We equip press shops and transformer works with floor transport, and each carrier we buy is fitted to one customer's hall.
We need a driverless, battery-driven platform carrier for 30 t loads, 20 a year.

1. Payload: 30 t on steel load frames 4 to 5.7 m long and 1.9 m wide. The centre of gravity may lie up to 250 mm to either side of the centre line.
2. The deck stays below 950 mm at every setting, and raises the load at least 70 mm to take frames off their stands.
3. At most 8.0 m long and 2.55 m wide over everything, so that it travels on an ordinary lorry. A 12.5 t hall crane must lift it empty.
4. No wheel puts more than 75 kN on a level floor. Floor joints have steps of up to 8 mm.
5. It drives both ways and sideways, and turns on the spot. Laden, it reaches 0.8 m/s and climbs 3% ramps.
6. Six hours' work between charges, at a mean draw of 9 kW.
7. It charges unattended at our station, through two contacts on one long side, 785 mm from mid-length, 160 and 240 mm above the floor. They are covered when it is away.
8. ISO 3691-4 applies, with a stop button at every corner. We set routes for each hall and may not cut into its floor.
9. Indoor halls, 5 to 40 °C, with dust and oil mist.
10. Tyres are changed at the customer's hall with hand tools and jacks. A dead carrier must be towable out of the aisle.
11. Price aim: 280,000 euros each, ex works.
12. The maker should be a builder of special vehicles with its own cutting, forming, welding, machining, gear cutting, painting and electrical assembly, and with regular suppliers of castings, forgings, mouldings, extrusions, heat treatment and drive parts.

## Design

**What 30 t does to the floor**

I allow 9.5 t for the carrier, so 39.5 t (387 kN) stands on the wheels. With supports 1.2 m apart across the body, a load 250 mm off centre adds 30 × 0.25 / (2 × 1.2) = 3.1 t to each of the two supports on that side. The worst corner of four then carries 9.9 + 3.1 = 13 t. This corner sizes everything below it.

| Layout | Worst wheel | Verdict |
|---|---|---|
| Four single steered wheels | 13 t, 128 kN | Over the 75 kN limit |
| Four steered modules, two wheels each | 6.5 t, 64 kN | Chosen |
| Six such modules | 26 t / 6 = 4.3 t, 43 kN | Meets it, but adds two steering rings and four wheel drives to the price |

The modules stand 4,820 mm apart along the body. Steering of ±100° covers sideways travel (90°) and turning on the spot (76°).

**Keeping eight wheels loaded**

A rigid frame on an uneven floor can stand on two diagonal modules. That is 39.5 / 4 = 9.9 t a tyre, against the 7.5 t of a 390 × 160 press-on polyurethane tyre. Steel springs would cure this, but the deck must also rise, which would need a second mechanism. One hydraulic cylinder per module does both.

The axle weighs about 0.65 t (estimate), so the cylinder carries 90 kN with a centred load and 121 kN at worst. A 110 bore needs 12.7 MPa for that, and gives 152 kN at the pump's 16 MPa. A 100 bore would need 15.4 MPa. A 0.75 l accumulator on each cylinder takes up floor steps.

The ram pushes through a floating coupling. Two 70 mm rods in bronze bushes take the side forces, so the cylinder sees none. Below them the axle rocks ±4° on a 70 mm pin, which lets tyres 760 mm apart differ by 53 mm in height. Each pin bush carries at worst 61 kN / (70 × 55) = 16 MPa and is bought with graphite plugs, so it needs no greasing.

**A motor for each wheel**

A differential would have to sit between the wheels, where the saddle's lugs and the rocking pin are: the lugs reach below the axle line. So each wheel has its own gear case with a 3 kW motor, a 20:1 reducer and a 64:20 gear pair bridged by an idler, 64:1 in all.

| Axis | Needed | Given |
|---|---|---|
| Wheel, 3% ramp plus 2% rolling | 19.4 kN / 8 × 0.195 m = 470 N m | 560 rated, 1,400 peak |
| Steering, tyre scrub at friction 0.5 | 2 × 0.5 × 64 kN × 0.16 / 4 = 2.6 kN m | 3.2 rated, 5.1 peak, from two 1 kW motors at 600:1 |
| Lift | 121 kN | 152 kN |

The wheel shaft turns in taper roller bearings whose load centres lie 175 mm apart, with the tyre 95 mm outside. A centred load puts 48.4 × 270 / 175 = 75 kN on the outer one. At the shoulder of the 80 mm gear seat, the worst load gives 64 kN × 95 × 123 / 175 / 50,300 mm³ = 85 MPa of turning bending, before any notch factor. The shoulder fillets are therefore R1.6; the fatigue strength with notch, press fit and keyway is yet to be calculated.

**A frame too long to machine cheaply**

The 20 mm side walls are the main girders. The weakest section is at the service opening, where 247 mm of wall remains above and 33 mm below. A 4 m load frame, 250 mm off centre, puts 97 kN m on one wall there: 97 × 10⁶ × 555 / (2.42 × 10⁸) = 222 MPa, against 345, with the inner beams not counted. Fatigue at the frame welded into this opening still has to be worked out.

Each slewing ring needs a flat seat. Facing four seats on a welded 7 m frame means hiring a large floor mill for every carrier. The price aim rules that out. Each 40 mm pad is recessed while it is loose, and the ring is later bedded in 3 mm of steel-filled epoxy, levelled on three washers.

**Materials and processes at 20 carriers a year**

| Pieces | Material | Process and what it asks |
|---|---|---|
| Walls, bulkheads, floors | S355, S235 | Laser-cut and welded; each side in three plates to fit the cutting table |
| Beams | S355 hollow section | Sawn |
| Pads, turntables, saddles | S355, 40 to 48 mm | Plasma-cut; turntables and saddles get their fits after welding |
| Gear cases, 160 a year | Ductile iron | Sand-cast with 1° draft outside and 1.5° inside, then bored |
| Drive and steering gears | 16MnCr5 | Hobbed, case-hardened, bores and journals ground |
| Shafts, rods, pins | 42CrMo4 | Turned; rods and pins ground and chromed |
| Doors, panels | DC01, 2 and 3 mm | Laser-cut, doors folded |

Lid and case are bored apart and must interchange. Two dowels 541 mm apart in round holes would bind as that distance scatters, so the lid has one hole and one slot that points at it.

Rings, cylinders, motors, reducers, bearings, tyres, batteries, scanners and most controls are bought.

**Fourteen cables across a turning joint**

Each module's cables run in an energy chain of 125 mm bend radius, laid on its side under the turntable. The thickest cable is 11 mm, so none bends tighter in the chain than 11 diameters. The two hoses end in a swivel on the steering axis.

**Finding the way, and stopping**

Laser scanners at two opposite corners send their ranges to the computers, which match them to a map, so the floor stays uncut. Their axes stand 6 mm outside the side and the end, so each sees along both. For sideways travel the field must reach the far end of the side, √(7.01² + 1.8²) = 7.24 m away, but the chosen scanners protect only 4 m, which leaves the last 3 m of the side unwatched: a type with that range must replace them. From 0.96 m/s at 1 m/s² the carrier stops in 0.46 m plus the response time, 0.75 m in all, inside a planned field of 1.8 m. If only the timer acts it takes 1.68 m, and about 1.85 m down a 3% ramp, where the slope takes 11.6 of the brakes' 42 kN: the field must be lengthened to suit.

**Building and servicing it**

The frame is welded and painted first. Modules are built complete, raised under their pads and screwed from above, where the ring screws lie open under the hatches. Hydraulics, batteries, cabinets, doors and hatches follow. A steering motor comes out downward with its pinion, and a cylinder lifts out through its hatch.

**Check against the brief**

| Target | Verdict |
|---|---|
| 30 t, 250 mm off centre | Met by static calculation, with the load centred lengthwise; fatigue is open, and the frame is to be load-tested |
| Load frames 5.7 × 1.9 m | Met: deck 6,340 × 2,130 mm. Frames of this width rest on the cross bars and the centre bar, as the hatches lie lower |
| Deck below 950, lift 70 | Met: 905 at most. The 80 of lift from travelling height leaves 10 for the gap under a waiting frame and the squash of the tyres, or up to 30 if the deck is first let down |
| 8.0 × 2.55 m | Met: 7,240 × 2,280 mm over bumpers and scanner hoods; moving the walls out, as below, makes the width at least 2,280 + 2 × (54 + 20) = 2,428, with the 20 mm walls clear of the cases |
| 12.5 t crane | Met at the estimated 9.5 t; four lifting eyes |
| 75 kN a wheel, level floor | Met: 64 kN |
| 8 mm steps | Met with a centred load: about 11.5 MPa. Missed with the load 250 mm off: pressure reaches the 16.5 MPa relief, 82 kN a tyre against its rated 74. A second 0.75 l accumulator, precharged to 10 MPa, must go on each cylinder's other side, and the stroke sensor and its lead must make room for it. The 76 cm³ of a step then squeeze 1.04 l of gas to 12.7 × (1.04 / 0.964)^1.4 = 14.1 MPa; the tyres allow (147 − 6.4) kN / 9,503 mm² = 14.8 MPa, so the peak is to be measured, and with it the deck's further sinking under such a load |
| All directions, 0.8 m/s, 3% | Met: 0.96 m/s; 23 kN rated against 19.4 |
| Six hours | Met on paper with new packs: 54 of the 63 kWh above the 10% cut-off. Missed once they hold under 54 / 63 = 86%: larger packs, or the buyer's word on earlier replacement, are needed |
| Charging contacts | Met: at the given places, behind a motor-driven shutter |
| ISO 3691-4 | Missed until the side walls and arch covers are changed and the scanners replaced, moved and given a longer field; then to be tested. Each corner has its stop button |
| 5 to 40 °C, dust, oil mist | Sealed cabinets with heat exchangers; to be tested |
| Tyre change | Met for outer wheels only as a swap of whole wheels, through the arch; new tyres are pressed onto their rims in a workshop, so the buyer must be asked to keep spare wheels. For an inner one the carrier is jacked up or the module let down; the jacking height is to be worked out, and the change to be tested |
| Towing | Tow eyes at both ends and hand-released brakes; to be tested. A way to straighten wheels that died turned sideways has to be worked out |
| Price | Not costed, so the 280,000 euros aren't shown; parts and hours must be priced before release. Resin ring seats, cut plate and eight equal gear units serve it |

Two more weak spots remain. Only 27 mm is left under the gear cases, of which an 8 mm step at the foot of a 3% ramp takes 8 + 322 × 0.03 = 18. The deck sinks about 17 mm into the accumulators as it is loaded, and must be levelled again. With the load 250 mm off, those on the heavy side take up 32 mm, and 49 with the second ones, so from travelling height that side comes down on its stops, 20 mm lower, until the pump raises it; the controls must be made to bar travel until then.

A third I can't accept: the cases sweep about 54 mm outside the walls while steering, and can crush a leg. The side walls must stand further out, so that the cases turn behind them and behind removable covers in the arches.

Open points, none of them in the model below yet; each holds up its release, as do the calculations and prices still open above:

- Side walls and arch covers: the frame, hatches, end cabinets and cable runs have to be worked out for the new width, and the covers' fixings for a tyre change
- Scanner range: a type that protects more than 7.24 m, to suit the longer field, has to be chosen, and its bracket and hood worked out to suit its housing
- Scanner places: out with the walls, and lower, as the windows begin 314 mm above the floor and look over a person who lies on it
- Second accumulators, as the tyres are overloaded until then: their place beside the stroke sensor and its lead has to be worked out, and the module's travel checked with them

design.py (build123d, millimetres) builds the pieces and their assembly, and ends with product, the parts list, where each made piece names the folder of its shop programs. Its other words: bodies: what moves as one, the first standing still; joins: how the copies of a body hold; joints: a tree, each at 0 in the pose drawn; stops: copies that meet at the end of a range; couples: gears, screws, belts and cables; rolls: how it runs on the floor; cables: drawn only; order: each copy with the way it comes from, and how far; show: about six seconds of the product at work; along: threaded on before the wire is fixed; carries: the load of its use; yearly: how many are made in a year; spec: the ratings, loads, sizes and flows of such a product; drives: what moves each axis; tools: tool points with their payload. Part 1 of 6:

FILE: design.py
"""Cabless 30 t platform carrier on four steered twin-wheel modules with hydraulic suspension."""

import math
from functools import cache

from build123d import *


# Body
LENGTH, WIDTH, DECK_Z, BELLY_Z = 7000, 2130, 825, 75
DECK_LENGTH, WHEELBASE = 6340, 4820
WALL_T, CORNER, SILL_OUT, SILL_Z, CAP_Z = 20, 130, 45, 130, 750
ARCH_FOOT, ARCH_TOP, ARCH_KNEE_Z, ARCH_Z = 710, 500, 215, 425
SIDE_JOINT_X = 1100  # each side is butt-welded from three plates that fit the laser's table, and ground flush
END_X, SIDE_Y, DECK_X, AXLE_X = LENGTH / 2, WIDTH / 2, DECK_LENGTH / 2, WHEELBASE / 2
INNER_Y, CORNER_X, CORNER_Y = SIDE_Y - WALL_T, END_X - CORNER, SIDE_Y - CORNER

# Deck
BAR_W, BAR_H, STRIP_T, BAY, ROOF_T = 70, 20, 15, 1430, 5  # each bar carries a strip that keeps the load from sliding
HATCH_T, HATCH_GAP, HANDLE_L, HANDLE_W = 3, 3, 130, 55
HANDLE_DX, HANDLE_DY, NARROW_HANDLE_DY = 470, 268, 282
LEDGE_W, SIDE_LEDGE_W, LEDGE_T = 120, 80, 12
SEAL_W, SEAL_T = 18, 5  # a hollow strip 7 high, drawn solid as the hatch's weight squeezes it
RIB_L, RIB_W, RIB_H, RIB_WALL, RIB_R, RIB_PITCH, NARROW_RIB_DX = 890, 40, 20, 2, 4, 260, 105  # box ribs across each hatch
ROOF_SCREW_DY, ROOF_SCREW_IN, ROOF_THREAD = 280, 12, 14
LEDGE_Z = DECK_Z - STRIP_T - BAR_H
END_BAY_X = DECK_X - BAR_W / 2
INNER_BAY_X, MID_BAY_X = END_BAY_X - BAY, END_BAY_X - 2 * BAY
BORDER_Y = SIDE_Y - BAR_W
HATCH_Y, HATCH_W = (BORDER_Y + BAR_W / 2) / 2, BORDER_Y - BAR_W / 2 - 2 * HATCH_GAP
HATCH_L, NARROW_L = (span - BAR_W - 2 * HATCH_GAP for span in (BAY, 2 * MID_BAY_X))

# Frame
FLOOR_T, BULKHEAD_T = 5, 8
BEAM_L, BEAM_W, BEAM_H, BEAM_WALL, BEAM_R = 5950, 120, 200, 8, 16
CROSS_W, CROSS_H = 100, 150
PAD_L, PAD_T, PAD_Z, PAD_HOLE, PAD_SINK, PAD_HOSE_D, PAD_HOSE_Y = 850, 40, 710, 460, 17, 50, 490
BED_D, BED_DEPTH, BED_T = 556, 5, 3  # the pad's recess, and the resin in it on which the slewing ring lies
SILL_W, SILL_WALL, SILL_R = 70, 6, 8
BEARER_W, BEARER_T, BEARER_DX, BEARER_DY = 60, 20, 500, 360
EYE_Y, EYE_H, EYE_HOLE, EYE_HOLE_X, EYE_HOLE_Z = 850, 110, 32, 1845, 740
TOW_Y, TOW_Z, TOW_L, TOW_EDGE = 815, 680, 220, 50
GROMMET_D, POWER_Z, SIGNAL_Z, DROP_Z, MODULE_ENTRY = 100, 360, 495, 660, (112, 36)
DUCT_L, DUCT_W, DUCT_H, DUCT_WALL, DUCT_R, DUCT_GAP = 600, 100, 120, 3, 6, 110
GUARD_L, GUARD_W, GUARD_T, GUARD_Z = 1300, 895, 1.5, 764
PARTITION_Y, PARTITION_T, SLOT_PITCH = 125, 3, 14
PARTITION_ENTRIES = {"Pack lead entry": (-458, 378, 90, 120), "Main lead entry": (-1425, 382, 280, 140), "Control lead entry": (-990, 492, 140, 50)}  # along the body, height, size
FLOOR_Z, WEB_Z, CELL_W = BELLY_Z + FLOOR_T, LEDGE_Z - LEDGE_T, INNER_Y - BEAM_W / 2
BAY_X, CABINET_X = (MID_BAY_X + INNER_BAY_X) / 2, END_BAY_X + BULKHEAD_T / 2

# Ends
DOOR_W, DOOR_H, DOOR_Z, MULLION, DOOR_GAP = 852, 580, 450, 30, 3
DOOR_T, DOOR_DEPTH, REBATE_T, REBATE_LAP, BEND_R = 2, 16, 3, 15, 2
HINGE_DZ, HINGE_H, HINGE_LEAF, HINGE_OUT = 190, 80, 42, 9
STUD_X, STUD_Y, STUD_OUT, DOOR_SWING = 28, 12, 8, 110
STIFFENER_W, STIFFENER_H, STIFFENER_T, DOOR_SEAL_T, EARTH_DZ = 48, 25, 3, 6, 245
LATCH_Y, LATCH_H, LATCH_W, LATCH_PIN, LATCH_SCREW, LEVER_L, LEVER_W = 100, 145, 40, 40, 63, 106, 24
WINDOW_W, WINDOW_H, WINDOW_Y, WINDOW_Z = 590, 275, 490, 462
CONSOLE_W, CONSOLE_H, CONSOLE_TILT, CONSOLE_DEPTH = 610, 290, 8, 40
SCREEN_W, SCREEN_H, SCREEN_AT, READER_W, READER_AT = 340, 240, (-85, 2), 100, (185, -64)
BUTTONS = [(145 + 55 * i, y) for y in (100, 32) for i in range(3)]
RAIL_T, RAIL_BACK, BUMPER_OUT, RAIL_SCREWS_Y = 17, 6, 58, (-800, -400, 0, 400, 800)
POST_T, POST_W = 6, 171
LAMP_PLATE_W, LAMP_PLATE_H, LAMP_PLATE_T, LAMP_PLATE_Z, LAMP_SCREW_IN = 120, 236, 2, 567, 10
STOP_DZ, LAMP_DZ, CUP_D, CUP_DEPTH, PANEL_HOLE = 47, -59, 90, 34, 22.3
SCANNER_Z, SCANNER_W, SCANNER_D, BRACKET_W, BRACKET_H, BRACKET_T = 258, 97, 142, 144, 118, 3
SCANNER_OUT = 100  # of the optical axis from the corner's face; from 92 on it looks along the side and the end
HINGE_Y = MULLION / 2 + DOOR_W

# Side fittings: middle along the body, middle above the floor, width, height
SERVICE, GAUGE, DOCK = (-1390, 343, 440, 470), (-585, 408, 390, 225), (-570, 200, 260, 190)
PANEL_T, PANEL_GAP, PANEL_SCREW_IN, PANEL_Z, FRAME_T, FRAME_W = 3, 2, 16, -14, 10, 28
NICHE_W, NICHE_H, NICHE_DEPTH, DIAL_DX, PORT_DX, PORT_W, PORT_H = 313, 143, 32, 45, -100, 60, 125
SHUTTER_X, SHUTTER_Z, SHUTTER_W, SHUTTER_H, SHUTTER_OUT, SHUTTER_TRAVEL = -865, 228, 320, 286, 30, 140
GUIDE_X, GUIDE_Z, GUIDE_L, CARRIAGE_L = -910, 345, 520, 300
SHUTTER_MOTOR_D, SHUTTER_MOTOR_L = 19, 75
CHARGE_AT, RANGER_AT, RANGER_SCREW = (-785, 200), (-2010, 735), (53, 65, -10)

# Wheel; V_ stations run along the axle from the steering axis
TYRE_D, TYRE_W, BAND_D, RIM_D, V_TYRE = 390, 160, 336, 320, 460
RECESS_D, RECESS_DEPTH, STEP_D, STEP_DEPTH, PILOT_D = 265, 45, 190, 75, 165
WHEEL_PCD, WHEEL_BOLTS, WHEEL_PHASE, RIM_HOLE_PCD, RIM_THREAD = 225, 8, 10, 295, 12
CENTRE_THREAD = 20
CASE_END, CASE_HALF, END_CAP_D, PLUG_AT = 432, 168, 125, (251, 138)
AXLE_Z, MODULE_Y = TYRE_D / 2, SIDE_Y - 5 - V_TYRE

# Gear unit
TOOLING_D = 8.5  # holes by which wide plates are screwed to the mill's table
PRESS, BEARING_FIT, PLAY = 0.08, 0.02, 0.06  # interference of bushes, gears and tyres; of bearing rings, m5 and N7; running clearance
LEAD_IN, FINE_PITCH, PLUG_PITCH = 1, 2, 1.5
DRIVE_M, WHEEL_TEETH, IDLER_TEETH, PINION_TEETH, GEAR_W, BACKLASH, DRIVE_RATIO = 4, 64, 42, 20, 45, 0.15, 20
V_LID, LID_T, CASE_DEPTH, CASE_WALL, CASE_BACK, BOSS_H, SNOUT_D, SNOUT_H = 155, 25, 110, 20, 185, 32, 214, 16
FLANGE_D, FLANGE_T, SEAL_D, GEAR_SEAT_D, KEY_W, KEY_H, KEY_L, KEY_SINK, KEYWAY_R = 270, 25, 120, 80, 22, 14, 40, 9, 0.5
SHOULDER_R, SHOULDER_BREAK = 1.6, 2  # the fillets of the live axle, and the edges of the gear, spacer and cones that clear them
# A laden wheel carries 48.4 kN, 95 outside the 175 between the load centres of its bearings: 75 and 48 kN equivalent
#   on ratings of 319 and 201 kN, an L10 life of over 40000 h each at 47 rpm
OUTER_BEARING, INNER_BEARING, IDLER_BEARING = (100, 180, 49, 39), (70, 125, 41, 32), (40, 80, 18)  # 32220, 33214, 6208 C3
MOTOR_PILOT, MOTOR_PCD, MOTOR_SHAFT, MOTOR_FLANGE, MOTOR_THREAD = 130, 165, 40, 22, 16  # size 142 planetary reducer, for wheels and steering
V_CARRIER, CARRIER_D, CARRIER_BORE, CARRIER_SPIGOT, CARRIER_SPIGOT_L = 70, 150, 110, 135, 20
CARRIER_FLANGE_D, CARRIER_FLANGE_T, CARRIER_PCD, CARRIER_THREAD, CARRIER_PLAY = 200, 15, 176, 16, 0.1
HUB_RING_D, HUB_GROOVE = 149, (4, 2.3)  # for an O-ring 146 x 3
TIE_X, TIE_Y, TIE_SINK, TIE_THREAD, TIE_DOWEL_DEPTH = 155, 125, 25, 45, 28
LID_THREAD, LID_DOWEL_DEPTH, CASE_DOWEL_DEPTH, IDLER_RELIEF, IDLER_FLOAT, WASHER_D, WASHER_T = 24, 16, 22, 1.5, 0.4, 50, 8
LID_SCREWS = [(0, 156), (0, -156), (330, 156), (310, -156), (420, 100), (420, -92)]
LID_DOWELS = [(-70, -156), (375, 152)]
LID_SLOT_L, LID_SLOT_PLAY = 14, 0.04  # the lid's slot for the far dowel
IDLER_X = DRIVE_M * (WHEEL_TEETH + IDLER_TEETH) / 2
MOTOR_X = IDLER_X + DRIVE_M * (IDLER_TEETH + PINION_TEETH) / 2
V_CASE = V_LID + LID_T
V_FACE, V_GEAR, V_WHEEL = V_CASE + CASE_DEPTH, V_CASE + 8, V_TYRE - TYRE_W
V_BOSS = V_FACE - CASE_WALL - BOSS_H
V_OUTER, V_INNER, V_SNOUT = V_BOSS + 6, V_LID - CARRIER_FLANGE_T, V_FACE + SNOUT_H
V_NUT, V_FLANGE = V_INNER - INNER_BEARING[2], V_SNOUT + 3

# Suspension
LIFT_DOWN, LIFT_UP, ROCK = 20, 80, 4
PIN_PLAY, ROD_PLAY, END_PLAY = 0.14, 0.2, 0.4  # pressing closes a bush by 0.07; the rods' play also takes up their pitch
PIN_D, PIN_Z, BUSH_D, BUSH_L, COLLAR_D, COLLAR_T = 70, 245, 80, 60, 100, 10
SPOT_D, LUG_SPOT, ROCKER_SPOT = 104, 3, 1  # machined faces for the collars; the lugs' are cut after welding, and take up its 2 of scatter
ROCKER_T, ROCKER_HALF, KEEPER_T, KEEPER_SINK, KEEPER_THREAD, KEEPER_SCREWS = 50, 150, 10, 10, 20, [(-30, -50), (30, -50)]
SADDLE_L, SADDLE_W, SADDLE_T, SADDLE_Z, SADDLE_THREAD, LUG_T, LUG_W = 400, 136, 48, 350, 23, 50, 120
ROD_X, ROD_PILOT, ROD_PILOT_H, ROD_FLANGE_D, ROD_FLANGE_T, ROD_PCD, ROD_BOLTS = 135, 45, 8, 124, 20, 100, 8
ROD_CAP_D, ROD_CAP_T, ROD_CAP_THREAD, ROD_CAP_GAP = 90, 12, 24, 3
SLEEVE_D, SLEEVE_SPIGOT, SLEEVE_TOP, WIPER_H, NIPPLE_Z = 120, 110, 650, 10, 103
BARREL_D, BARREL_BORE, BARREL_SCREWS = 130, 110, [(x, y) for x in (-42, 42) for y in (-88, 88)]
COUPLING_D, COUPLING_H, COUPLING_T, RAM_THREAD, RAM_THREAD_L, RAM_FLATS_L = 96, 36, 14, 36, 26, 14
NIPPLE_ANGLE, ACCUMULATOR_Y, ACCUMULATOR_HOLE, SENSOR_LEAD_Y, SENSOR_LEAD_HOLE = 40, 135, 50, -155, 25
SWIVEL_D, SWIVEL_STEM, SWIVEL_PORT_DX, SWIVEL_PIN_D, SWIVEL_PIN_Y, ARM_W, ARM_T, ARM_SCREWS = 84, 50, 18, 12, -70, 36, 6, [(0, -295), (0, -340)]
SADDLE_TOP = SADDLE_Z + SADDLE_T
SLEEVE_Z = SADDLE_TOP + ROD_FLANGE_T + 15 + LIFT_DOWN  # clear of the screw heads at the lowest setting
ROD_L = SLEEVE_TOP + LIFT_UP + ROD_CAP_GAP - SADDLE_TOP
COLLAR_X = TIE_X - ROCKER_T / 2 + ROCKER_SPOT - END_PLAY - COLLAR_T

# Steering
STEER, STEER_M, RING_TEETH, STEER_TEETH, STEER_SHIFT, STEER_W, STEER_RATIO = 100, 6, 96, 16, 0.3, 50, 100
STEER_PINION_W = 45  # its washer sweeps under the raw face of the welded pad
RING_BORE, RING_RACE, RING_SPIGOT, RING_H, RING_STEP = 390, 468, 546, 60, 10
INNER_PCD, OUTER_PCD, RING_BOLTS = 426, 512, 24
TABLE_D, TABLE_T, TABLE_SPIGOT_H, LOBE_R, LOBE_BEYOND, STEER_THREAD = 480, 40, 5, 80, 8, 22
ENCODER_PILOT, ENCODER_PCD, ENCODER_SHAFT = 40, 60, 12
POST_ANGLES, STOP_POST_D, STOP_POST_L = (-161, 150), 50, 95
*STEER_ANGLES, ENCODER_ANGLE = (gap * 360 / RING_TEETH for gap in (-3.5, 5.5, -10.5))
STEER_R = STEER_M * (RING_TEETH + STEER_TEETH) / 2
RING_Z = PAD_Z + BED_DEPTH - BED_T - RING_H - RING_STEP
TABLE_Z, STEER_Z = RING_Z + TABLE_SPIGOT_H - TABLE_T, RING_Z + RING_STEP

# Cable way under each turntable: an energy chain lies on its side between a turning drum and a fixed fence,
#   doubled back in a loop that rolls 32 degrees round while the module steers 100. No cable in it bends under 11 diameters
CHAIN_H, CHAIN_W, CHAIN_BAND, CHAIN_END_L, CHAIN_BEND, INNER_RUN = 35, 119, 8, 40, 125, 220
FIXED_END_ANGLE, LOOP_ANGLE, MOVING_END_ANGLE, DRUM_SWEEP = 150, 186, 90, 172
WAY_T, WAY_WALL, WAY_ANGLES, WAY_INNER_R, DRUM_FLOOR_R, DRUM_POST_R, DRUM_POST_L = 5, 3, (138, 228), 305, 255, 175, 130
CHAIN_CABLES = [(9, 9)] * 4 + [(11, 9)] * 2 + [(7, 7)]  # two to a compartment, from below: two wheel motors, two steering motors, encoder and stroke sensor
COMPARTMENT_PITCH, LAYER_PITCH, LOOM_X, CLIP_Y, CLIP_D, CLIP_T, CLIP_REACH = 14.5, 13, 228, 85, 29, 3, 24
OUTER_RUN, WAY_Z = INNER_RUN + 2 * CHAIN_BEND, TABLE_Z - DRUM_POST_L
DRUM_R, FENCE_R, CHAIN_Z = INNER_RUN - (CHAIN_H + 1) / 2, OUTER_RUN + (CHAIN_H + 1) / 2, WAY_Z + CHAIN_W / 2
CLIP_Z = WAY_Z - WAY_T - CLIP_T - CLIP_D / 2

# Electrics and hydraulics; a case is width, height, depth, and a place is across, height
BACKPLATE_W, BACKPLATE_H, BACKPLATE_Z, BACKPLATE_T, STAND_OFF = 1500, 460, 370, 5, 20
TRACTION_DRIVER, TRACTION_AT = (240, 200, 85), (590, 450)
STEERING_DRIVER, STEERING_AT = (180, 160, 65), (340, 470)
DISTRIBUTOR, DISTRIBUTOR_AT = (260, 90, 80), (0, 195)
COMPUTER, COMPUTER_AT = (240, 120, 70), (-560, 215)
BOARD_W, BOARD_H, BOARD_T, BOARD_AT, BOARD_SPACER = 160, 100, 1.6, (-290, 215), 10
DIN_L, DIN_AT = 480, (440, 215)  # 35 x 7.5 top-hat rail, EN 60715
SAFETY, SWITCH, TERMINALS = (-125, 220, 100, 110), (25, 70, 110, 100), (135, 130, 60, 50)  # place along the rail, then the case
ISOLATOR, ISOLATOR_AT, ISOLATOR_POLE_DX = (240, 130, 100), (0, 680), 90
COOLER, COOLER_AT, COOLER_DUCT = (200, 380, 120), (900, 370), 130
SOUNDER_AT, INLET_STUDS, INLET_DEPTH = (-900, 250), [(0, -54), (0, 54)], 45
TRAY_L, TRAY_W, TRAY_T, FOOT_T = 1140, 800, 8, 4
BATTERY, PACK_SOCKET_Y, PACK_PLUG, PACK_POLE_DX = (TRAY_L, 660, 480), -150, (100, 130, 50), 20
SWITCHGEAR, GEAR_PITCH, GEAR_ROW, POLE_DX, POLE_DY, SHUNT_H = (110, 90, 70), 170, 40, 30, 29, 4
CONTROL_FUSE, CONTROL_FUSE_AT, PRECHARGE_FUSE_AT = (60, 40, 30), (150, -70), (60, 150)
MONITOR, MONITOR_AT = (90, 70, 60), (-40, -270)
CHOPPER, CHOPPER_AT, CHOPPER_PLUG = (220, 160, 90), (-420, 40), (80, -50)
MAIN_DISTRIBUTOR_AT, CONVERTER, CONVERTER_AT = (-320, -160), (260, 140, 70), (-320, 260)
CHARGE_PLUS_AT, CHARGE_MINUS_AT, SHUNT_AT, RESISTOR, RESISTOR_AT = (330, 240), (80, 260), (330, -120), (120, 40, 30), (-110, 140)
PUMP, PUMP_AT, VALVES, VALVES_AT, VALVE_PITCH = (860, 280, 300), (0, -170), (600, 110, 90), (0, 140), 140


BASE = (Align.CENTER, Align.CENTER, Align.MIN)
FLIP = Rot(180, 0, 0)
MIDDLE = [(0, 0)]
PITCH = {3: 0.5, 4: 0.7, 5: 0.8, 6: 1, 8: 1.25, 10: 1.5, 12: 1.75, 16: 2, 20: 2.5}
CLEAR = {3: 3.4, 4: 4.5, 5: 5.5, 6: 6.6, 8: 9, 10: 11, 12: 13.5, 16: 17.5, 20: 22}
HEAD = {3: 5.5, 4: 7, 5: 8.5, 6: 10, 8: 13, 10: 16, 12: 18, 16: 24, 20: 30}
SINK = {10: 18, 16: 26, 20: 33}
CLINCH_HOLE = 5.4


def polar(r, angle, about=(0, 0)):
    return about[0] + r * math.cos(math.radians(angle)), about[1] + r * math.sin(math.radians(angle))


def circle(d, count, start=0.0, about=(0, 0)):
    return [polar(d / 2, start + 360 * k / count, about) for k in range(count)]


def corners(dx, dy, about=(0, 0)):
    return [(about[0] + x, about[1] + y) for x in (-dx, dx) for y in (-dy, dy)]


def shape(*points):
    """A face through corners (x, y), rounded where they are (x, y, radius)."""
    with BuildSketch() as sketch:
        Polygon(*[p[:2] for p in points], align=None)
        for x, y, radius in (p for p in points if len(p) > 2):
            fillet(sketch.vertices().sort_by_distance((x, y, 0))[0], radius)
    return sketch.sketch


def oblong(w, h, r=0.0, at=(0, 0)):
    with BuildSketch() as sketch:
        with Locations(at):
            RectangleRounded(w, h, r) if r else Rectangle(w, h)
    return sketch.sketch


def sector(inner, outer, first, last):
    with BuildSketch() as sketch:
        with BuildLine():
            arcs = [CenterArc((0, 0), r, first, last - first) for r in (inner, outer)]
            for end in (0, 1):
                Line(arcs[0] @ end, arcs[1] @ end)
        make_face()
    face = sketch.face()
    return face if face.normal_at().Z > 0 else -face


def strip(line, t, r=BEND_R):
    """The section of a bent sheet that lies to the left of a line."""
    ways = [(Vector(b) - Vector(a)).normalized() for a, b in zip(line, line[1:])]
    near, far = [], []
    for point, a, b in zip(line, ways[:1] + ways, ways + ways[-1:]):
        turn = a.cross(b).Z
        other = Vector(point) + Vector(-a.Y - b.Y, a.X + b.X) * (t / (1 + a.dot(b)))
        radii = ((), ()) if abs(turn) < 1e-9 else ((r + t,), (r,)) if turn > 0 else ((r,), (r + t,))
        near.append((*point, *radii[0]))
        far.append((other.X, other.Y, *radii[1]))
    return shape(*near, *far[::-1])


def teeth(m, count, shift=0.0):
    """A hobbed 20 degree spur gear with a tooth on +x: involute flanks that run into the root along the path of the hob's corner."""
    pitch, angle, depth, step = m * count / 2, math.radians(20), m * (1.25 - shift), 360 / count
    base, root, tip = pitch * math.cos(angle), pitch - depth, pitch + m * (shift + 1)
    nose, flank = 0.2 * m, []
    corner = m * (math.pi / 4 - 1.25 * math.tan(angle)) + BACKLASH / 2 - nose * math.tan(math.pi / 4 - angle / 2)
    for s in ((depth - nose) / math.tan(angle) * (k / 6) ** 1.5 for k in range(7)):
        out = 1 + nose / math.hypot(s, depth - nose)
        x, y = s * out, pitch - (depth - nose) * out
        flank.append((math.hypot(x, y), step / 2 - math.degrees(math.atan(x / y) - (s - corner) / pitch)))
    half = (m * (math.pi / 2 + 2 * shift * math.tan(angle)) - BACKLASH) / (2 * pitch) + math.tan(angle) - angle
    low, high = (math.sqrt((r / base) ** 2 - 1) for r in (flank.pop()[0], tip))
    flank += [(base * math.hypot(1, u), math.degrees(half - u + math.atan(u))) for u in (low + (high - low) * math.sqrt(k / 6) for k in range(7))]
    foot, top, edges = flank[0][1], flank[-1][1], []
    for a in (step * k for k in range(count)):
        edges += [Edge.make_spline([Vector(polar(r, a + side * b)) for r, b in flank]) for side in (-1, 1)]
        edges.append(Edge.make_three_point_arc(polar(tip, a - top), polar(tip, a), polar(tip, a + top)))
        edges.append(Edge.make_three_point_arc(polar(root, a + foot), polar(root, a + step / 2), polar(root, a + step - foot)))
    face = Face(Wire.combine(edges)[0])
    return face if face.normal_at().Z > 0 else -face


# Features, each added to or cut from the part that is being built
def raise_(sketch, z0, z1, mode=Mode.ADD):
    extrude(Pos(0, 0, z0) * sketch, z1 - z0, dir=(0, 0, 1), mode=mode)


def cut(sketch, z0, z1):
    raise_(sketch, z0, z1, Mode.SUBTRACT)


def spin(*points, mode=Mode.ADD):
    """Revolves a profile of (diameter, z) about z."""
    revolve(Plane.XZ * shape(*[(p[0] / 2, *p[1:]) for p in points]), Axis.Z, mode=mode)


def boss(d, z0, z1, at=MIDDLE, on=Plane.XY, mode=Mode.ADD):
    with Locations(*[on.location * Pos(x, y, min(z0, z1)) for x, y in at]):
        Cylinder(d / 2, abs(z1 - z0), align=BASE, mode=mode)


def hole(d, z0, z1, at=MIDDLE, on=Plane.XY):
    boss(d, z0, z1, at, on, Mode.SUBTRACT)


def seat(d, mouth, end, at=MIDDLE):
    """A bore with a lead-in at its mouth."""
    way = math.copysign(LEAD_IN, end - mouth)
    bore = turned([(0, mouth), (d + 2 * LEAD_IN, mouth), (d, mouth + way), (d, end), (0, end)])
    with Locations(*at):
        add(bore, mode=Mode.SUBTRACT)


def tapped(m, mouth, end, at=MIDDLE, on=Plane.XY):
    """A blind thread, drilled three pitches deeper."""
    hole(m, mouth, end, at, on)
    hole(round(m - PITCH[m], 1), end, end + math.copysign(3 * PITCH[m], end - mouth), at, on)


def countersunk(m, top, at=MIDDLE, depth=None, on=Plane.XY):
    with Locations(*[on.location * Pos(x, y, top) for x, y in at]):
        CounterSinkHole(CLEAR[m] / 2, 1.12 * m, depth or top, 90)


def plate(sketch, t, *holes):
    """A flat piece with through holes, each (diameter, places)."""
    with BuildPart() as part:
        raise_(sketch, 0, t)
        for d, at in holes:
            hole(d, 0, t, at)
    return part.part


def ring(outer, inner, h):
    with BuildPart() as part:
        boss(outer, 0, h)
        hole(inner, 0, h)
    return part.part


def turned(profile):
    with BuildPart() as part:
        spin(*profile)
    return part.part


def bar(w, h, length, wall=0, r=0):
    """Flat bar or hollow section along x, lying on z = 0."""
    with BuildPart() as part:
        with BuildSketch(Plane.YZ):
            with Locations((0, h / 2)):
                RectangleRounded(w, h, r) if r else Rectangle(w, h)
                if wall:
                    RectangleRounded(w - 2 * wall, h - 2 * wall, r - wall, mode=Mode.SUBTRACT)
        extrude(amount=length / 2, both=True)
    return part.part


def tray(w, h, depth, t=DOOR_T, sides=(0, 90, 180, 270)):
    """Adds a sheet on z = 0 with its edges folded up and its corners notched; a side is named by its direction."""
    zone = t + BEND_R
    raise_(oblong(w - 2 * zone, h - 2 * zone), 0, t)
    for side in sides:
        out, span = (h / 2, w) if side % 180 else (w / 2, h)
        extrude(Rot(0, 0, side) * (Plane.XZ * strip([(out - 2 * zone, 0), (out, 0), (out, depth)], t)), span / 2 - zone, both=True)


# Standard parts
def hexagon(across):
    with BuildSketch() as sketch:
        RegularPolygon(across / 2, 6, major_radius=False)
    return sketch.sketch


def socket(size, z0, z1):
    cut(hexagon(size), z0, z1)


@cache
def cap_screw(m, length):
    with BuildPart() as part:
        spin((0, -length), (m, -length), (m, 0), (HEAD[m], 0), (HEAD[m], 0.9 * m), (0.88 * HEAD[m], m), (0, m))
        socket(round(0.82 * m), 0.45 * m, m)
    return part.part


@cache
def button_screw(m, length):
    head = {4: 7.6, 5: 9.5, 6: 10.5}[m]
    with BuildPart() as part:
        spin((0, -length), (m, -length), (m, 0), (head, 0), (head, 0.1 * m), (0.8 * head, 0.37 * m), (0.5 * head, 0.55 * m), (0, 0.55 * m))
        socket(m - 2, 0.1 * m, m)
    return part.part


@cache
def flat_screw(m, length):
    with BuildPart() as part:
        spin((0, -length), (m, -length), (m, -0.62 * m), (2.24 * m, 0), (0, 0))
        socket(round(0.65 * m), -0.44 * m, 0)
    return part.part


def set_screw(m, length):
    with BuildPart() as part:
        boss(m, -length, 0)
        socket(m / 2, -length / 2.5, 0)
    return part.part


def hex_nut(m, across, h):
    return plate(hexagon(across), h, (m, MIDDLE))


def make_clinch_nut():
    return turned([(4, -0.9), (CLINCH_HOLE, -0.9), (CLINCH_HOLE, 0), (7.9, 0), (7.9, 2), (4, 2)])


def make_grease_nipple():
    with BuildPart() as part:
        spin((0, -5.5), (6, -5.5), (6, 3), (4.5, 4), (4.5, 6), (6.5, 7.5), (4, 10.5), (0, 10.5))
        raise_(hexagon(7), 0, 3)
    return part.part


def make_earth_stud():
    return turned([(0, 0), (14, 0), (14, 4), (6, 4), (6, 14), (0, 14)])


def dowel(d, length):
    return turned([(0, 0), (0.8 * d, 0), (d, 0.1 * d), (d, length - 0.1 * d), (0.8 * d, length), (0, length)])


def bearing_race(bearing, inner):
    """The cone with its rollers, or the cup, of a tapered roller bearing; the cup's back is on z = 0."""
    d, outside, width, cup = bearing
    small, large = 0.3 * d + 0.7 * outside, outside - 5
    if inner:
        return turned([(d, 0), (small - 0.1, 0), (large - 0.1, cup), (large - 10, width), (d, width, SHOULDER_BREAK)])
    return turned([(small, 0), (outside, 0, 1.5), (outside, cup), (large, cup)])


def ball_race(bearing, inner):
    """The inner ring with its balls, or the outer ring with its groove, of a ball bearing; the row of balls is a band."""
    d, outside, width = bearing
    play = 0.1 * (not inner)
    between, edge, half = (d + outside) / 2 + 6 + play, d if inner else outside, 4 + play / 2
    row = [(between, width / 2 + half), (between + 6, width / 2 + half), (between + 6, width / 2 - half), (between, width / 2 - half)]
    return turned([(between, 0), (edge, 0, 1.1), (edge, width, 1.1), (between, width), *row])


# Wheel and gear unit
TIES = corners(TIE_X, TIE_Y)
TIE_DOWELS = [(-TIE_X, 0), (TIE_X, 0)]
PLUGS = [PLUG_AT, (PLUG_AT[0], -PLUG_AT[1])]
IDLER, MOTOR = [(IDLER_X, 0)], [(MOTOR_X, 0)]
MOTOR_SCREWS = circle(MOTOR_PCD, 4, 45, MOTOR[0])
CARRIER_SCREWS = circle(CARRIER_PCD, 6)
WHEEL_HOLES = circle(WHEEL_PCD, WHEEL_BOLTS, WHEEL_PHASE)
RIM_HOLES = circle(RIM_HOLE_PCD, WHEEL_BOLTS, WHEEL_PHASE)
BOLT_SEAT, RIM_SEAT, PILOT_TOP = TYRE_W - RECESS_DEPTH - 16, V_FLANGE + FLANGE_T - V_WHEEL, FLANGE_T + 6
OUTER_BORE, INNER_BORE = (bearing[1] - BEARING_FIT for bearing in (OUTER_BEARING, INNER_BEARING))
IDLER_BORE = IDLER_BEARING[1] + BEARING_FIT  # H7: the outer rings slide, and the idler floats endwise


def make_tyre():
    return turned([(BAND_D, 0), (TYRE_D, 0, 8), (TYRE_D, TYRE_W, 8), (BAND_D, TYRE_W)])


def make_tyre_band():
    return ring(BAND_D, RIM_D, TYRE_W)


def rim_profile():
    """From the inner face, z = 0, over the tyre's seat and back through the bore."""
    band = RIM_D + PRESS  # the tyre's maker supplies its band a further 0.3 tight
    floor, step = TYRE_W - RECESS_DEPTH, TYRE_W - STEP_DEPTH
    return [(FLANGE_D + 4, 0), (band - 2, 0), (band, 3), (band, TYRE_W - 1), (band - 2, TYRE_W), (RECESS_D + 2, TYRE_W), (RECESS_D, TYRE_W - 1),
            (RECESS_D, floor), (STEP_D, floor), (STEP_D, step), (PILOT_D, step), (PILOT_D, RIM_SEAT + 1), (PILOT_D + 2, RIM_SEAT), (FLANGE_D + 2, RIM_SEAT), (FLANGE_D + 2, 1)]


def make_rim():
    with BuildPart() as part:
        spin(*rim_profile())
        hole(CLEAR[16], 0, TYRE_W, WHEEL_HOLES)
        hole(SINK[16], BOLT_SEAT, TYRE_W - RECESS_DEPTH, WHEEL_HOLES)
        tapped(6, TYRE_W, TYRE_W - RIM_THREAD, RIM_HOLES)
    return part.part


def wheel_shaft_profile():
    """From the threaded end to the wheel's pilot; z = 0 is the back of the flange."""
    inner, hub, outer = INNER_BEARING[0] + BEARING_FIT, GEAR_SEAT_D + PRESS, OUTER_BEARING[0] + BEARING_FIT
    nut, gear, collar = V_NUT - V_FLANGE, V_GEAR + 0.5 - V_FLANGE, V_OUTER + OUTER_BEARING[2] - V_FLANGE
    thread, shoulder, pilot = INNER_BEARING[0], V_GEAR + GEAR_W - V_FLANGE, PILOT_D - PLAY
    return [(0, nut - 14), (thread - 4, nut - 14), (thread, nut - 12), (thread, nut - 1), (thread - 3, nut - 1), (thread - 3, nut + 3), (inner, nut + 3),
            (inner, gear, SHOULDER_R), (hub - 2, gear), (hub, gear + 1), (hub, shoulder, SHOULDER_R), (outer - 2, shoulder), (outer, shoulder + 1), (outer, collar, SHOULDER_R),
            (SEAL_D - 2, collar), (SEAL_D, collar + 2), (SEAL_D, 0), (FLANGE_D - 2, 0), (FLANGE_D, 1), (FLANGE_D, FLANGE_T - 1), (FLANGE_D - 2, FLANGE_T),
            (pilot, FLANGE_T), (pilot, PILOT_TOP - 1), (pilot - 2, PILOT_TOP), (0, PILOT_TOP)]


KEY_SEAT = Plane((GEAR_SEAT_D / 2 - KEY_SINK, 0, V_GEAR + GEAR_W / 2 - V_FLANGE), x_dir=(0, 0, 1), z_dir=(1, 0, 0))


def make_wheel_shaft():
    with BuildPart() as part:
        spin(*wheel_shaft_profile())
        hole(16, 0, FLANGE_T, WHEEL_HOLES)
        tapped(12, PILOT_TOP, PILOT_TOP - CENTRE_THREAD)
        with BuildSketch(KEY_SEAT):
            SlotOverall(KEY_L, KEY_W)
        extrude(amount=KEY_H, mode=Mode.SUBTRACT)
    return part.part


def make_wheel_key():
    with BuildPart() as part:
        with BuildSketch():
            SlotOverall(KEY_L, KEY_W)
        extrude(amount=KEY_H)
    return part.part


KEYWAYS = {GEAR_SEAT_D: (KEY_W, 45.4), MOTOR_SHAFT: (12, 23.3)}  # DIN 6885: width, and depth from the axis


def keyed_gear(outline, width, bore, lead=LEAD_IN):
    key, reach = KEYWAYS[bore]
    with BuildPart() as part:
        raise_(outline, 0, width)
        spin((0, 0), (bore + 2 * lead, 0), (bore, lead), (bore, width - lead), (bore + 2 * lead, width), (0, width), mode=Mode.SUBTRACT)
        cut(oblong(reach, key, KEYWAY_R, (reach / 2, 0)), 0, width)
    return part.part


def make_wheel_gear():
    return keyed_gear(teeth(DRIVE_M, WHEEL_TEETH), GEAR_W, GEAR_SEAT_D, SHOULDER_BREAK)


def make_drive_pinion():
    return keyed_gear(teeth(DRIVE_M, PINION_TEETH), GEAR_W, MOTOR_SHAFT)


def idler_profile(rim):
    journal, width = IDLER_BEARING[0] + BEARING_FIT, IDLER_BEARING[2]
    low, high, root = V_CASE - V_GEAR, V_BOSS - V_GEAR, 0.6
    return [(0, low - width + 1), (journal - 2, low - width + 1), (journal, low - width + 2), (journal, low - root), (journal + 2 * root, low), (50, low), (50, -1.5), (53, 0),
            (rim, 0), (rim, GEAR_W), (53, GEAR_W), (50, GEAR_W + 1.5), (50, high), (journal + 2 * root, high), (journal, high + root), (journal, high + width - 2),
            (journal - 2, high + width - 1), (0, high + width - 1)]


def make_idler_gear():
    with BuildPart() as part:
        spin(*idler_profile(60))
        raise_(teeth(DRIVE_M, IDLER_TEETH), 0, GEAR_W)
    return part.part


def gear_spacer_profile():
    """79 is the largest abutment that clears the cage of a 33214."""
    bore, h = INNER_BEARING[0] + 0.2, V_GEAR - V_INNER
    return [(bore + 1, 0), (79, 0), (79, h - 14), (88, h - 8), (88, h), (bore + 2 * SHOULDER_BREAK, h), (bore, h - SHOULDER_BREAK), (bore, 0.5)]


def make_gear_spacer():
    """Faced to suit at assembly: its length sets the wheel bearings."""
    return turned(gear_spacer_profile())


def case_outline():
    return shape((-CASE_BACK, -CASE_HALF, 25), (322, -CASE_HALF, 40), (CASE_END, -115, 30), (CASE_END, 130, 30), (394, CASE_HALF, 30), (-CASE_BACK, CASE_HALF, 25))


def case_room():
    """The hollow of the case, between the pillars for the tie bolts and round the bosses for two bearings."""
    floor, rim, pillar = CASE_DEPTH - CASE_WALL, CASE_HALF - 24, TIE_Y - 28
    side = [(24 - CASE_BACK, pillar, 14), (28 - TIE_X, pillar, 14), (28 - TIE_X, rim, 14), (TIE_X - 28, rim, 14), (TIE_X - 28, pillar, 14),
            (TIE_X + 28, pillar, 14), (TIE_X + 28, rim + 12, 14), (280, rim + 12, 30), (CASE_END - 24, 70, 30)]
    with BuildPart() as room:
        extrude(shape(*[(x, -y, r) for x, y, r in side], *side[::-1]), floor, taper=1.5)
        fillet(room.faces().sort_by(Axis.Z)[-1].edges(), 5)
        for (x, y), d in ((MIDDLE[0], SNOUT_D), (IDLER[0], IDLER_BEARING[1] + 28)):
            with Locations((x, y)):
                add(turned([(0, floor - BOSS_H), (d, floor - BOSS_H, 3), (d + 3, floor, 5), (d + 20, floor), (d + 20, floor + 5), (0, floor + 5)]), mode=Mode.SUBTRACT)
    return room.part


def make_gear_case():
    boss_z = V_BOSS - V_CASE
    with BuildPart() as part:
        extrude(case_outline(), CASE_DEPTH, taper=1)
        add(case_room(), mode=Mode.SUBTRACT)
        boss(SNOUT_D, CASE_DEPTH, CASE_DEPTH + SNOUT_H)
        seat(OUTER_BORE, CASE_DEPTH + SNOUT_H, V_OUTER - V_CASE)
        hole(OUTER_BEARING[1] - 20, boss_z, CASE_DEPTH)
        seat(IDLER_BORE, boss_z, boss_z + IDLER_BEARING[2] + IDLER_FLOAT, IDLER)
        hole(IDLER_BEARING[1] - 12, boss_z, boss_z + IDLER_BEARING[2] + IDLER_RELIEF, IDLER)
        seat(END_CAP_D, CASE_DEPTH, boss_z, MOTOR)
        hole(CLEAR[20], 0, CASE_DEPTH, TIES)
        hole(SINK[20], CASE_DEPTH - TIE_SINK, CASE_DEPTH, TIES)
        hole(16, CASE_DEPTH - CASE_WALL - 2, CASE_DEPTH, PLUGS)
        tapped(10, 0, LID_THREAD, LID_SCREWS)
        hole(12, 0, CASE_DOWEL_DEPTH, LID_DOWELS)
    return part.part


def lid_slot():
    """Points at the dowel beside the wheel's bearing: that one places the lid, and the one in the slot only keeps it from turning."""
    (x0, y0), (x1, y1) = LID_DOWELS
    with BuildSketch() as sketch:
        with Locations((x1, y1)):
            SlotOverall(LID_SLOT_L, 12 + LID_SLOT_PLAY, rotation=math.degrees(math.atan2(y1 - y0, x1 - x0)))
    return sketch.sketch


def make_gear_lid():
    """The gearmotor is screwed on from outside, and comes out with its pinion."""
    with BuildPart() as part:
        raise_(case_outline(), 0, LID_T)
        seat(CARRIER_SPIGOT, 0, LID_T)
        seat(IDLER_BORE, LID_T, LID_T - IDLER_BEARING[2], IDLER)
        hole(IDLER_BEARING[1] - 12, LID_T - IDLER_BEARING[2] - IDLER_RELIEF, LID_T, IDLER)
        seat(MOTOR_PILOT, 0, LID_T, MOTOR)
        tapped(10, 0, MOTOR_THREAD, MOTOR_SCREWS)
        hole(CLEAR[10], 0, LID_T, LID_SCREWS)
        hole(CLEAR[20], 0, LID_T, TIES)
        hole(12, 0, LID_T, LID_DOWELS[:1])
        cut(lid_slot(), 0, LID_T)
        chamfer(part.edges(Select.LAST).group_by(Axis.Z)[-1], LEAD_IN)
        hole(16, 0, LID_DOWEL_DEPTH, TIE_DOWELS)
        tapped(10, 0, CARRIER_THREAD, CARRIER_SCREWS)
        add(ring(HUB_RING_D + HUB_GROOVE[0], HUB_RING_D - HUB_GROOVE[0], HUB_GROOVE[1]), mode=Mode.SUBTRACT)
    return part.part


def bearing_carrier_profile():
    """From the capped end, z = 0, over the flange to the spigot, and back through the bore."""
    shoulder, face = V_INNER - V_CARRIER, V_LID - V_CARRIER
    spigot, end = CARRIER_SPIGOT - CARRIER_PLAY, face + CARRIER_SPIGOT_L
    return [(CARRIER_D - 2, 0), (CARRIER_D, 1), (CARRIER_D, shoulder - 2), (CARRIER_D + 4, shoulder), (CARRIER_FLANGE_D, shoulder), (CARRIER_FLANGE_D, face), (spigot, face),
            (spigot, end - 1), (spigot - 2, end), (CARRIER_BORE, end), (CARRIER_BORE, shoulder), (INNER_BORE, shoulder), (INNER_BORE, 1), (INNER_BORE + 2, 0)]


def make_bearing_carrier():
    """Reaches in between the rocker plates, so that the wheel's bearings stand far apart."""
    with BuildPart() as part:
        spin(*bearing_carrier_profile())
        hole(CLEAR[10], V_INNER - V_CARRIER, V_LID - V_CARRIER, CARRIER_SCREWS)
    return part.part


def make_hub_o_ring():
    with BuildPart() as part:
        Torus(HUB_RING_D / 2, 1.5)
    return part.part


def make_locknut():
    with BuildPart() as part:
        add(ring(92, INNER_BEARING[0], 12))
        with PolarLocations(46, 4):
            Box(7, 8, 12, align=BASE, mode=Mode.SUBTRACT)
    return part.part


def make_hub_seal():
    outside = OUTER_BEARING[1]
    return turned([(SEAL_D, 2), (SEAL_D + 8, 2), (SEAL_D + 8, 8), (outside - 6, 8), (outside - 6, 0), (outside, 0), (outside, 12), (SEAL_D, 12)])


def make_end_cap():
    """Its steel core and its 1.5 of rubber are drawn as one."""
    d = END_CAP_D + 0.4
    return turned([(0, 9), (d - 8, 9), (d - 8, 0), (d - 1, 0), (d, 1), (d, 9), (d - 5, 12), (0, 12)])


def gearmotor(motor, length, lever):
    """Adds a planetary reducer, a servo motor, its brake and its encoder below the mounting face, z = 0; the brake's release lever points that way along y."""
    flange, reducer, brake = 142, 130, Plane((0, 0, 60 - length), z_dir=(0, lever, 0))
    boss(MOTOR_PILOT - PLAY, 0, 12)
    raise_(oblong(flange, flange, 14), -MOTOR_FLANGE, 0)
    boss(flange - 4, -reducer, -MOTOR_FLANGE)
    for side, z0, z1 in ((motor + 4, -reducer - 25, -reducer), (motor, 85 - length, -reducer - 25), (motor - 6, 35 - length, 85 - length)):
        raise_(oblong(side, side, side / 3), z0, z1)
    boss(0.7 * motor, -length, 35 - length)
    boss(8, 0, motor / 2 + 25, on=brake)
    boss(16, motor / 2 + 25, motor / 2 + 40, on=brake)
    hole(CLEAR[10], -MOTOR_FLANGE, 0, circle(MOTOR_PCD, 4, 45))
    hole(50.1, -40, 12)


def motor_shaft(shoulder, end):
    """The reducer's output with its key and its tapped centre."""
    d, (key, reach) = MOTOR_SHAFT, KEYWAYS[MOTOR_SHAFT]
    with BuildPart() as part:
        spin((0, -39.5), (50, -39.5), (50, shoulder), (d - 0.01, shoulder), (d - 0.01, end - 1), (d - 2, end), (0, end))
        raise_(oblong(8, key - 0.02, at=(reach - 4.3, 0)), shoulder + 3, end - 3)
        hole(12, end - 28, end)
    return part.part


DRIVE_PLUG_Z, DRIVE_END = -310, V_GEAR + GEAR_W - 1 - V_LID


def make_drive_gearmotor():
    """Its plugs stand on a box at the side toward the saddle."""
    with BuildPart() as part:
        gearmotor(130, 405, 1)
        raise_(oblong(76, 48, 5, (LOOM_X - MOTOR_X + 18, 0)), DRIVE_PLUG_Z - 60, DRIVE_PLUG_Z)
    return part.part


def make_drive_output():
    return motor_shaft(V_GEAR - V_LID, DRIVE_END)


def make_pinion_washer():
    with BuildPart() as part:
        boss(WASHER_D, 0, WASHER_T)
        countersunk(12, WASHER_T)
    return part.part


# Suspension
ROCKER_TIES = [(0, AXLE_Z - PIN_Z + y) for y in (-TIE_Y, TIE_Y)]
ROCKER_DOWEL, ROCKER_TOOLING = [(0, AXLE_Z - PIN_Z)], corners(80, 85, (0, -25))


def rocker_outline(stock=0):
    half, low, high = V_LID + stock, AXLE_Z - PIN_Z - ROCKER_HALF, AXLE_Z - PIN_Z + ROCKER_HALF + stock
    return shape((-half, low), (-85, low), (-50, low + 70, 30), (50, low + 70, 30), (85, low), (half, low), (half, high), (-half, high))


def rocker_edge(way):
    return Plane((way * V_LID, 0, ROCKER_T / 2), x_dir=(0, 0, -way), z_dir=(way, 0, 0))

def make_rocker_plate():
    with BuildPart() as part:
        raise_(rocker_outline(), 0, ROCKER_T)
        seat(PIN_D, ROCKER_T, 0)
        hole(SPOT_D, 0, ROCKER_SPOT)
        hole(TOOLING_D, 0, ROCKER_T, ROCKER_TOOLING)
        tapped(10, ROCKER_T, ROCKER_T - KEEPER_THREAD, KEEPER_SCREWS)
        for way in (-1, 1):
            tapped(20, 0, -TIE_THREAD, ROCKER_TIES, rocker_edge(way))
            hole(16, 0, -TIE_DOWEL_DEPTH, ROCKER_DOWEL, rocker_edge(way))
    return part.part


PIN_HALF = TIE_X + ROCKER_T / 2


def rocking_pin_profile():
    d = PIN_D - PIN_PLAY
    return [(0, -PIN_HALF), (d - 3, -PIN_HALF), (d, 4 - PIN_HALF), (d, PIN_HALF + 21), (d - 2, PIN_HALF + 22), (0, PIN_HALF + 22)]


def make_rocking_pin():
    with BuildPart() as part:
        spin(*rocking_pin_profile())
        cut(oblong(PIN_D, 2 * KEEPER_SINK, at=(0, -PIN_D / 2)), PIN_HALF - 0.2, PIN_HALF + KEEPER_T + 0.2)
    return part.part


def make_keeper():
    return plate(oblong(100, 46, 4, (0, KEEPER_SINK - PIN_D / 2 - 23.3)), KEEPER_T, (CLEAR[10], KEEPER_SCREWS))


def make_rocking_bush():
    fit, end = BUSH_D + PRESS, 2 + LUG_SPOT - LUG_T
    return turned([(PIN_D + 2, COLLAR_T), (COLLAR_D, COLLAR_T), (COLLAR_D, 0), (fit, 0), (fit, end + 2), (fit - 1, end), (PIN_D, end), (PIN_D, COLLAR_T - 1)])


def lug_outline():
    half = LUG_W / 2
    return shape((-half, -half, half - 5), (half, -half, half - 5), (half, SADDLE_Z - PIN_Z), (-half, SADDLE_Z - PIN_Z))


def make_saddle_lug():
    with BuildPart() as part:
        raise_(lug_outline(), 0, LUG_T)
        hole(SPOT_D, LUG_T - LUG_SPOT, LUG_T)
        seat(BUSH_D, LUG_T - LUG_SPOT, 0)
    return part.part


RODS = [(-ROD_X, 0), (ROD_X, 0)]
ROD_HOLES, COUPLING_SCREWS = circle(ROD_PCD, ROD_BOLTS, 180 / ROD_BOLTS), corners(48, 52)
ROD_SCREWS = [(rod + x, y) for rod, _ in RODS for x, y in ROD_HOLES]


def saddle_outline():
    return oblong(SADDLE_L, SADDLE_W, 10)


def make_saddle():
    with BuildPart() as part:
        raise_(saddle_outline(), 0, SADDLE_T)
        seat(ROD_PILOT, SADDLE_T, SADDLE_T - ROD_PILOT_H, RODS)
        tapped(12, SADDLE_T, SADDLE_T - SADDLE_THREAD, ROD_SCREWS)
        tapped(10, SADDLE_T, SADDLE_T - SADDLE_THREAD, COUPLING_SCREWS)
    return part.part


def guide_rod_profile():
    d, pilot, foot, top = PIN_D - ROD_PLAY, ROD_PILOT - PLAY, 1 - ROD_PILOT_H, ROD_FLANGE_T
    return [(0, foot), (pilot - 2, foot), (pilot, foot + 1), (pilot, 0), (ROD_FLANGE_D - 1, 0), (ROD_FLANGE_D, 0.5), (ROD_FLANGE_D, top),
            (d + 8, top), (d + 2.4, top + 1.2), (d, top + 4), (d, ROD_L - 4), (d - 3, ROD_L), (0, ROD_L)]


def make_guide_rod():
    """Eight screws of class 10.9 at 55 kN keep the flange shut up to 7.8 kN m; peak braking gives 2.9, and a floor step of 10 gives 6.4."""
    with BuildPart() as part:
        spin(*guide_rod_profile())
        hole(CLEAR[12], 0, ROD_FLANGE_T, ROD_HOLES)
        tapped(12, ROD_L, ROD_L - ROD_CAP_THREAD)
    return part.part


def make_rod_cap():
    """Catches the axle while the cylinder is out; the stroke ends in the cylinder before the cap meets the sleeve."""
    with BuildPart() as part:
        boss(ROD_CAP_D, 0, ROD_CAP_T)
        countersunk(12, ROD_CAP_T)
    return part.part


def make_guide_sleeve():
    length, shoulder = SLEEVE_TOP - SLEEVE_Z, TABLE_Z - SLEEVE_Z
    with BuildPart() as part:
        spin((BUSH_D + 2, 0), (SLEEVE_D, 0), (SLEEVE_D, shoulder), (SLEEVE_SPIGOT, shoulder), (SLEEVE_SPIGOT, length - 1), (SLEEVE_SPIGOT - 2, length),
             (BUSH_D + 2, length), (BUSH_D, length - 1), (BUSH_D, 1))
        hole(6, 0, SLEEVE_D / 2, [(0, NIPPLE_Z)], Plane.XZ)
    return part.part


def guide_bush_profile():
    fit = BUSH_D + PRESS
    return [(PIN_D + 2, 0), (fit - 1, 0), (fit, 2), (fit, BUSH_L - 2), (fit - 1, BUSH_L), (PIN_D + 2, BUSH_L), (PIN_D, BUSH_L - 1), (PIN_D, 1)]


def make_guide_bush():
    return turned(guide_bush_profile())


PISTON_H, GLAND_H, BARREL_FLANGE_T, STEM_H, SENSOR_Y, ACCUMULATOR_THREAD = 40, 35, 25, 45, -105, 14
HEAD_Z = TABLE_T + BARREL_FLANGE_T
PORT_Z, SENSOR_Z, ARM_Z = HEAD_Z + STEM_H + 18, HEAD_Z + 12, PAD_Z + PAD_T + STAND_OFF
BARREL_Z = SADDLE_TOP + COUPLING_H + RAM_FLATS_L + LIFT_DOWN - TABLE_Z


def make_cylinder_barrel():
    """Its flange lies on top of the turntable: with ram and accumulator unscrewed, the cylinder lifts out through the hatch.
    The block on the flange opens straight from the piston's side to the accumulator and the port relief, and holds the hose-burst valve."""
    with BuildPart() as part:
        boss(BARREL_D, BARREL_Z, TABLE_T)
        raise_(oblong(BARREL_D + 2, 220, 10), TABLE_T, HEAD_Z)
        raise_(oblong(50, 110, 6, (0, ACCUMULATOR_Y - 30)), TABLE_T, HEAD_Z + 20)
        boss(27, HEAD_Z + 20, HEAD_Z + 50, [(0, ACCUMULATOR_Y)])
        boss(SWIVEL_STEM, HEAD_Z, HEAD_Z + STEM_H)
        boss(SWIVEL_STEM + 10, HEAD_Z + 10, HEAD_Z + 16)  # the swivel's row of balls
        raise_(oblong(20, 20, 2, (0, SENSOR_Y + 10)), HEAD_Z, SENSOR_Z + 8)
        hole(BARREL_BORE, BARREL_Z + GLAND_H, BARREL_Z + GLAND_H + PISTON_H + LIFT_UP + LIFT_DOWN)
        hole(PIN_D, BARREL_Z, BARREL_Z + GLAND_H)
        hole(CLEAR[16], TABLE_T, HEAD_Z, BARREL_SCREWS)
        hole(22, TABLE_T, TABLE_T + ACCUMULATOR_THREAD + 2, [(0, ACCUMULATOR_Y)])
    return part.part


def make_swivel_housing():
    """The standing half of the cylinder's twin swivel, with the two hose ports and a pin for the torque arm."""
    top = PORT_Z - 8
    with BuildPart() as part:
        boss(SWIVEL_D, HEAD_Z + 4, top)
        boss(24, top, PORT_Z, [(-SWIVEL_PORT_DX, 0), (SWIVEL_PORT_DX, 0)])
        raise_(oblong(24, 50, 8, (0, SWIVEL_PIN_Y + 13)), top - 15, top)
        boss(SWIVEL_PIN_D, top, ARM_Z + ARM_T + 4 - TABLE_Z, [(0, SWIVEL_PIN_Y)])
        hole(SWIVEL_STEM + 0.1, HEAD_Z, HEAD_Z + STEM_H + 1)
        hole(SWIVEL_STEM + 10.1, HEAD_Z + 9.95, HEAD_Z + 16.05)
    return part.part


def make_torque_arm():
    """Its fork keeps the swivel's housing from turning, and puts no side force on it."""
    tip, heel = SWIVEL_PIN_Y + 15, ARM_SCREWS[1][1] - 15
    with BuildPart() as part:
        add(plate(oblong(ARM_W, tip - heel, 5, (0, (tip + heel) / 2)), ARM_T, (CLEAR[8], ARM_SCREWS)))
        cut(oblong(SWIVEL_PIN_D + 0.4, 60, 3, (0, tip)), 0, ARM_T)
    return part.part


def make_accumulator():
    """It hangs by its stem through the turntable. Laden, at 9.5 MPa, it holds 0.59 l of gas: the 95 cm3 of a floor step of 10 raise that to 12.1 MPa, 115 kN.
    Under its precharge the tyres do the springing; the port relief ends the force at 157 kN."""
    neck = -TABLE_T - 25
    with BuildPart() as part:
        spin((0, ACCUMULATOR_THREAD), (22, ACCUMULATOR_THREAD), (22, 0), (32, 0), (32, neck), (120, neck - 23, 35), (120, neck - 118, 35), (24, neck - 138), (24, neck - 150), (0, neck - 150))
        raise_(hexagon(41), neck - 3, neck + 18)
    return part.part


def make_cylinder_ram():
    piston = TABLE_Z + BARREL_Z + GLAND_H + LIFT_UP - SADDLE_TOP - COUPLING_H
    with BuildPart() as part:
        boss(RAM_THREAD, -RAM_THREAD_L, 0)
        boss(PIN_D - PLAY, 0, piston)
        boss(BARREL_BORE - PLAY, piston, piston + PISTON_H)
        for way in (-1, 1):
            cut(oblong(PIN_D, 10, at=(0, way * PIN_D / 2)), 0, RAM_FLATS_L - 1)
    return part.part


def make_ram_coupling():
    """Its nut floats 1 sideways and tilts on a spherical seat, so the rods alone guide the saddle; the inside is not drawn."""
    with BuildPart() as part:
        add(plate(oblong(126, 132, 10), COUPLING_T, (CLEAR[10], COUPLING_SCREWS)))
        boss(COUPLING_D, COUPLING_T, COUPLING_H)
        hole(RAM_THREAD, COUPLING_H - RAM_THREAD_L - 3, COUPLING_H)
    return part.part


# Steering
INNER_BOLTS, OUTER_BOLTS = (circle(d, RING_BOLTS, 180 / RING_BOLTS) for d in (INNER_PCD, OUTER_PCD))
STEER_AXES, ENCODER_AXIS = [polar(STEER_R, a) for a in STEER_ANGLES], [polar(STEER_R, ENCODER_ANGLE)]
STEER_SCREWS = [p for a, axis in zip(STEER_ANGLES, STEER_AXES) for p in circle(MOTOR_PCD, 4, a + 45, axis)]
ENCODER_SCREWS = circle(ENCODER_PCD, 4, ENCODER_ANGLE + 45, ENCODER_AXIS[0])
ACCUMULATOR_AXIS, SENSOR_LEAD = [(0, ACCUMULATOR_Y)], [(0, SENSOR_LEAD_Y)]
TABLE_TOOLING = corners(100, 130) + [polar(300, sum(STEER_ANGLES) / 2), polar(380, ENCODER_ANGLE + 10)]
DRUM_POSTS, DRUM_THREAD, TABLE_SPIGOT, TABLE_SEAT_D = circle(2 * DRUM_POST_R, 4, 45), 14, RING_BORE - 0.1, TABLE_D + 4


def table_outline():
    first, last = ENCODER_ANGLE, STEER_ANGLES[1] + LOBE_BEYOND
    ends = [polar(STEER_R, first), polar(STEER_R, last)]
    with BuildSketch() as sketch:
        Circle(TABLE_D / 2)
        with BuildLine():
            arc = CenterArc((0, 0), STEER_R, first, last - first)
        SlotArc(arc, 2 * LOBE_R)
        Polygon(polar(LOBE_R, first - 90), polar(LOBE_R, first - 90, ends[0]), *ends, polar(LOBE_R, last + 90, ends[1]), polar(LOBE_R, last + 90), align=None)
    return sketch.sketch


def make_turntable():
    """The ring lies on a machined seat round a spigot, which sets its distance from the pinions. A steering gearmotor comes out downward with its pinion."""
    with BuildPart() as part:
        add(plate(table_outline(), TABLE_T, (BARREL_D + 1, MIDDLE), (SLEEVE_SPIGOT + 0.2, RODS), (ACCUMULATOR_HOLE, ACCUMULATOR_AXIS), (SENSOR_LEAD_HOLE, SENSOR_LEAD),
                  (16, INNER_BOLTS + BARREL_SCREWS), (MOTOR_PILOT, STEER_AXES), (ENCODER_PILOT, ENCODER_AXIS), (CLEAR[6], ENCODER_SCREWS), (TOOLING_D, TABLE_TOOLING)))
        spin((TABLE_SPIGOT - 2, TABLE_T), (TABLE_SPIGOT, TABLE_T - 1), (TABLE_SPIGOT, TABLE_T - TABLE_SPIGOT_H), (TABLE_SEAT_D, TABLE_T - TABLE_SPIGOT_H), (TABLE_SEAT_D, TABLE_T), mode=Mode.SUBTRACT)
        tapped(10, 0, STEER_THREAD, STEER_SCREWS)
        tapped(6, 0, DRUM_THREAD, DRUM_POSTS)
    return part.part
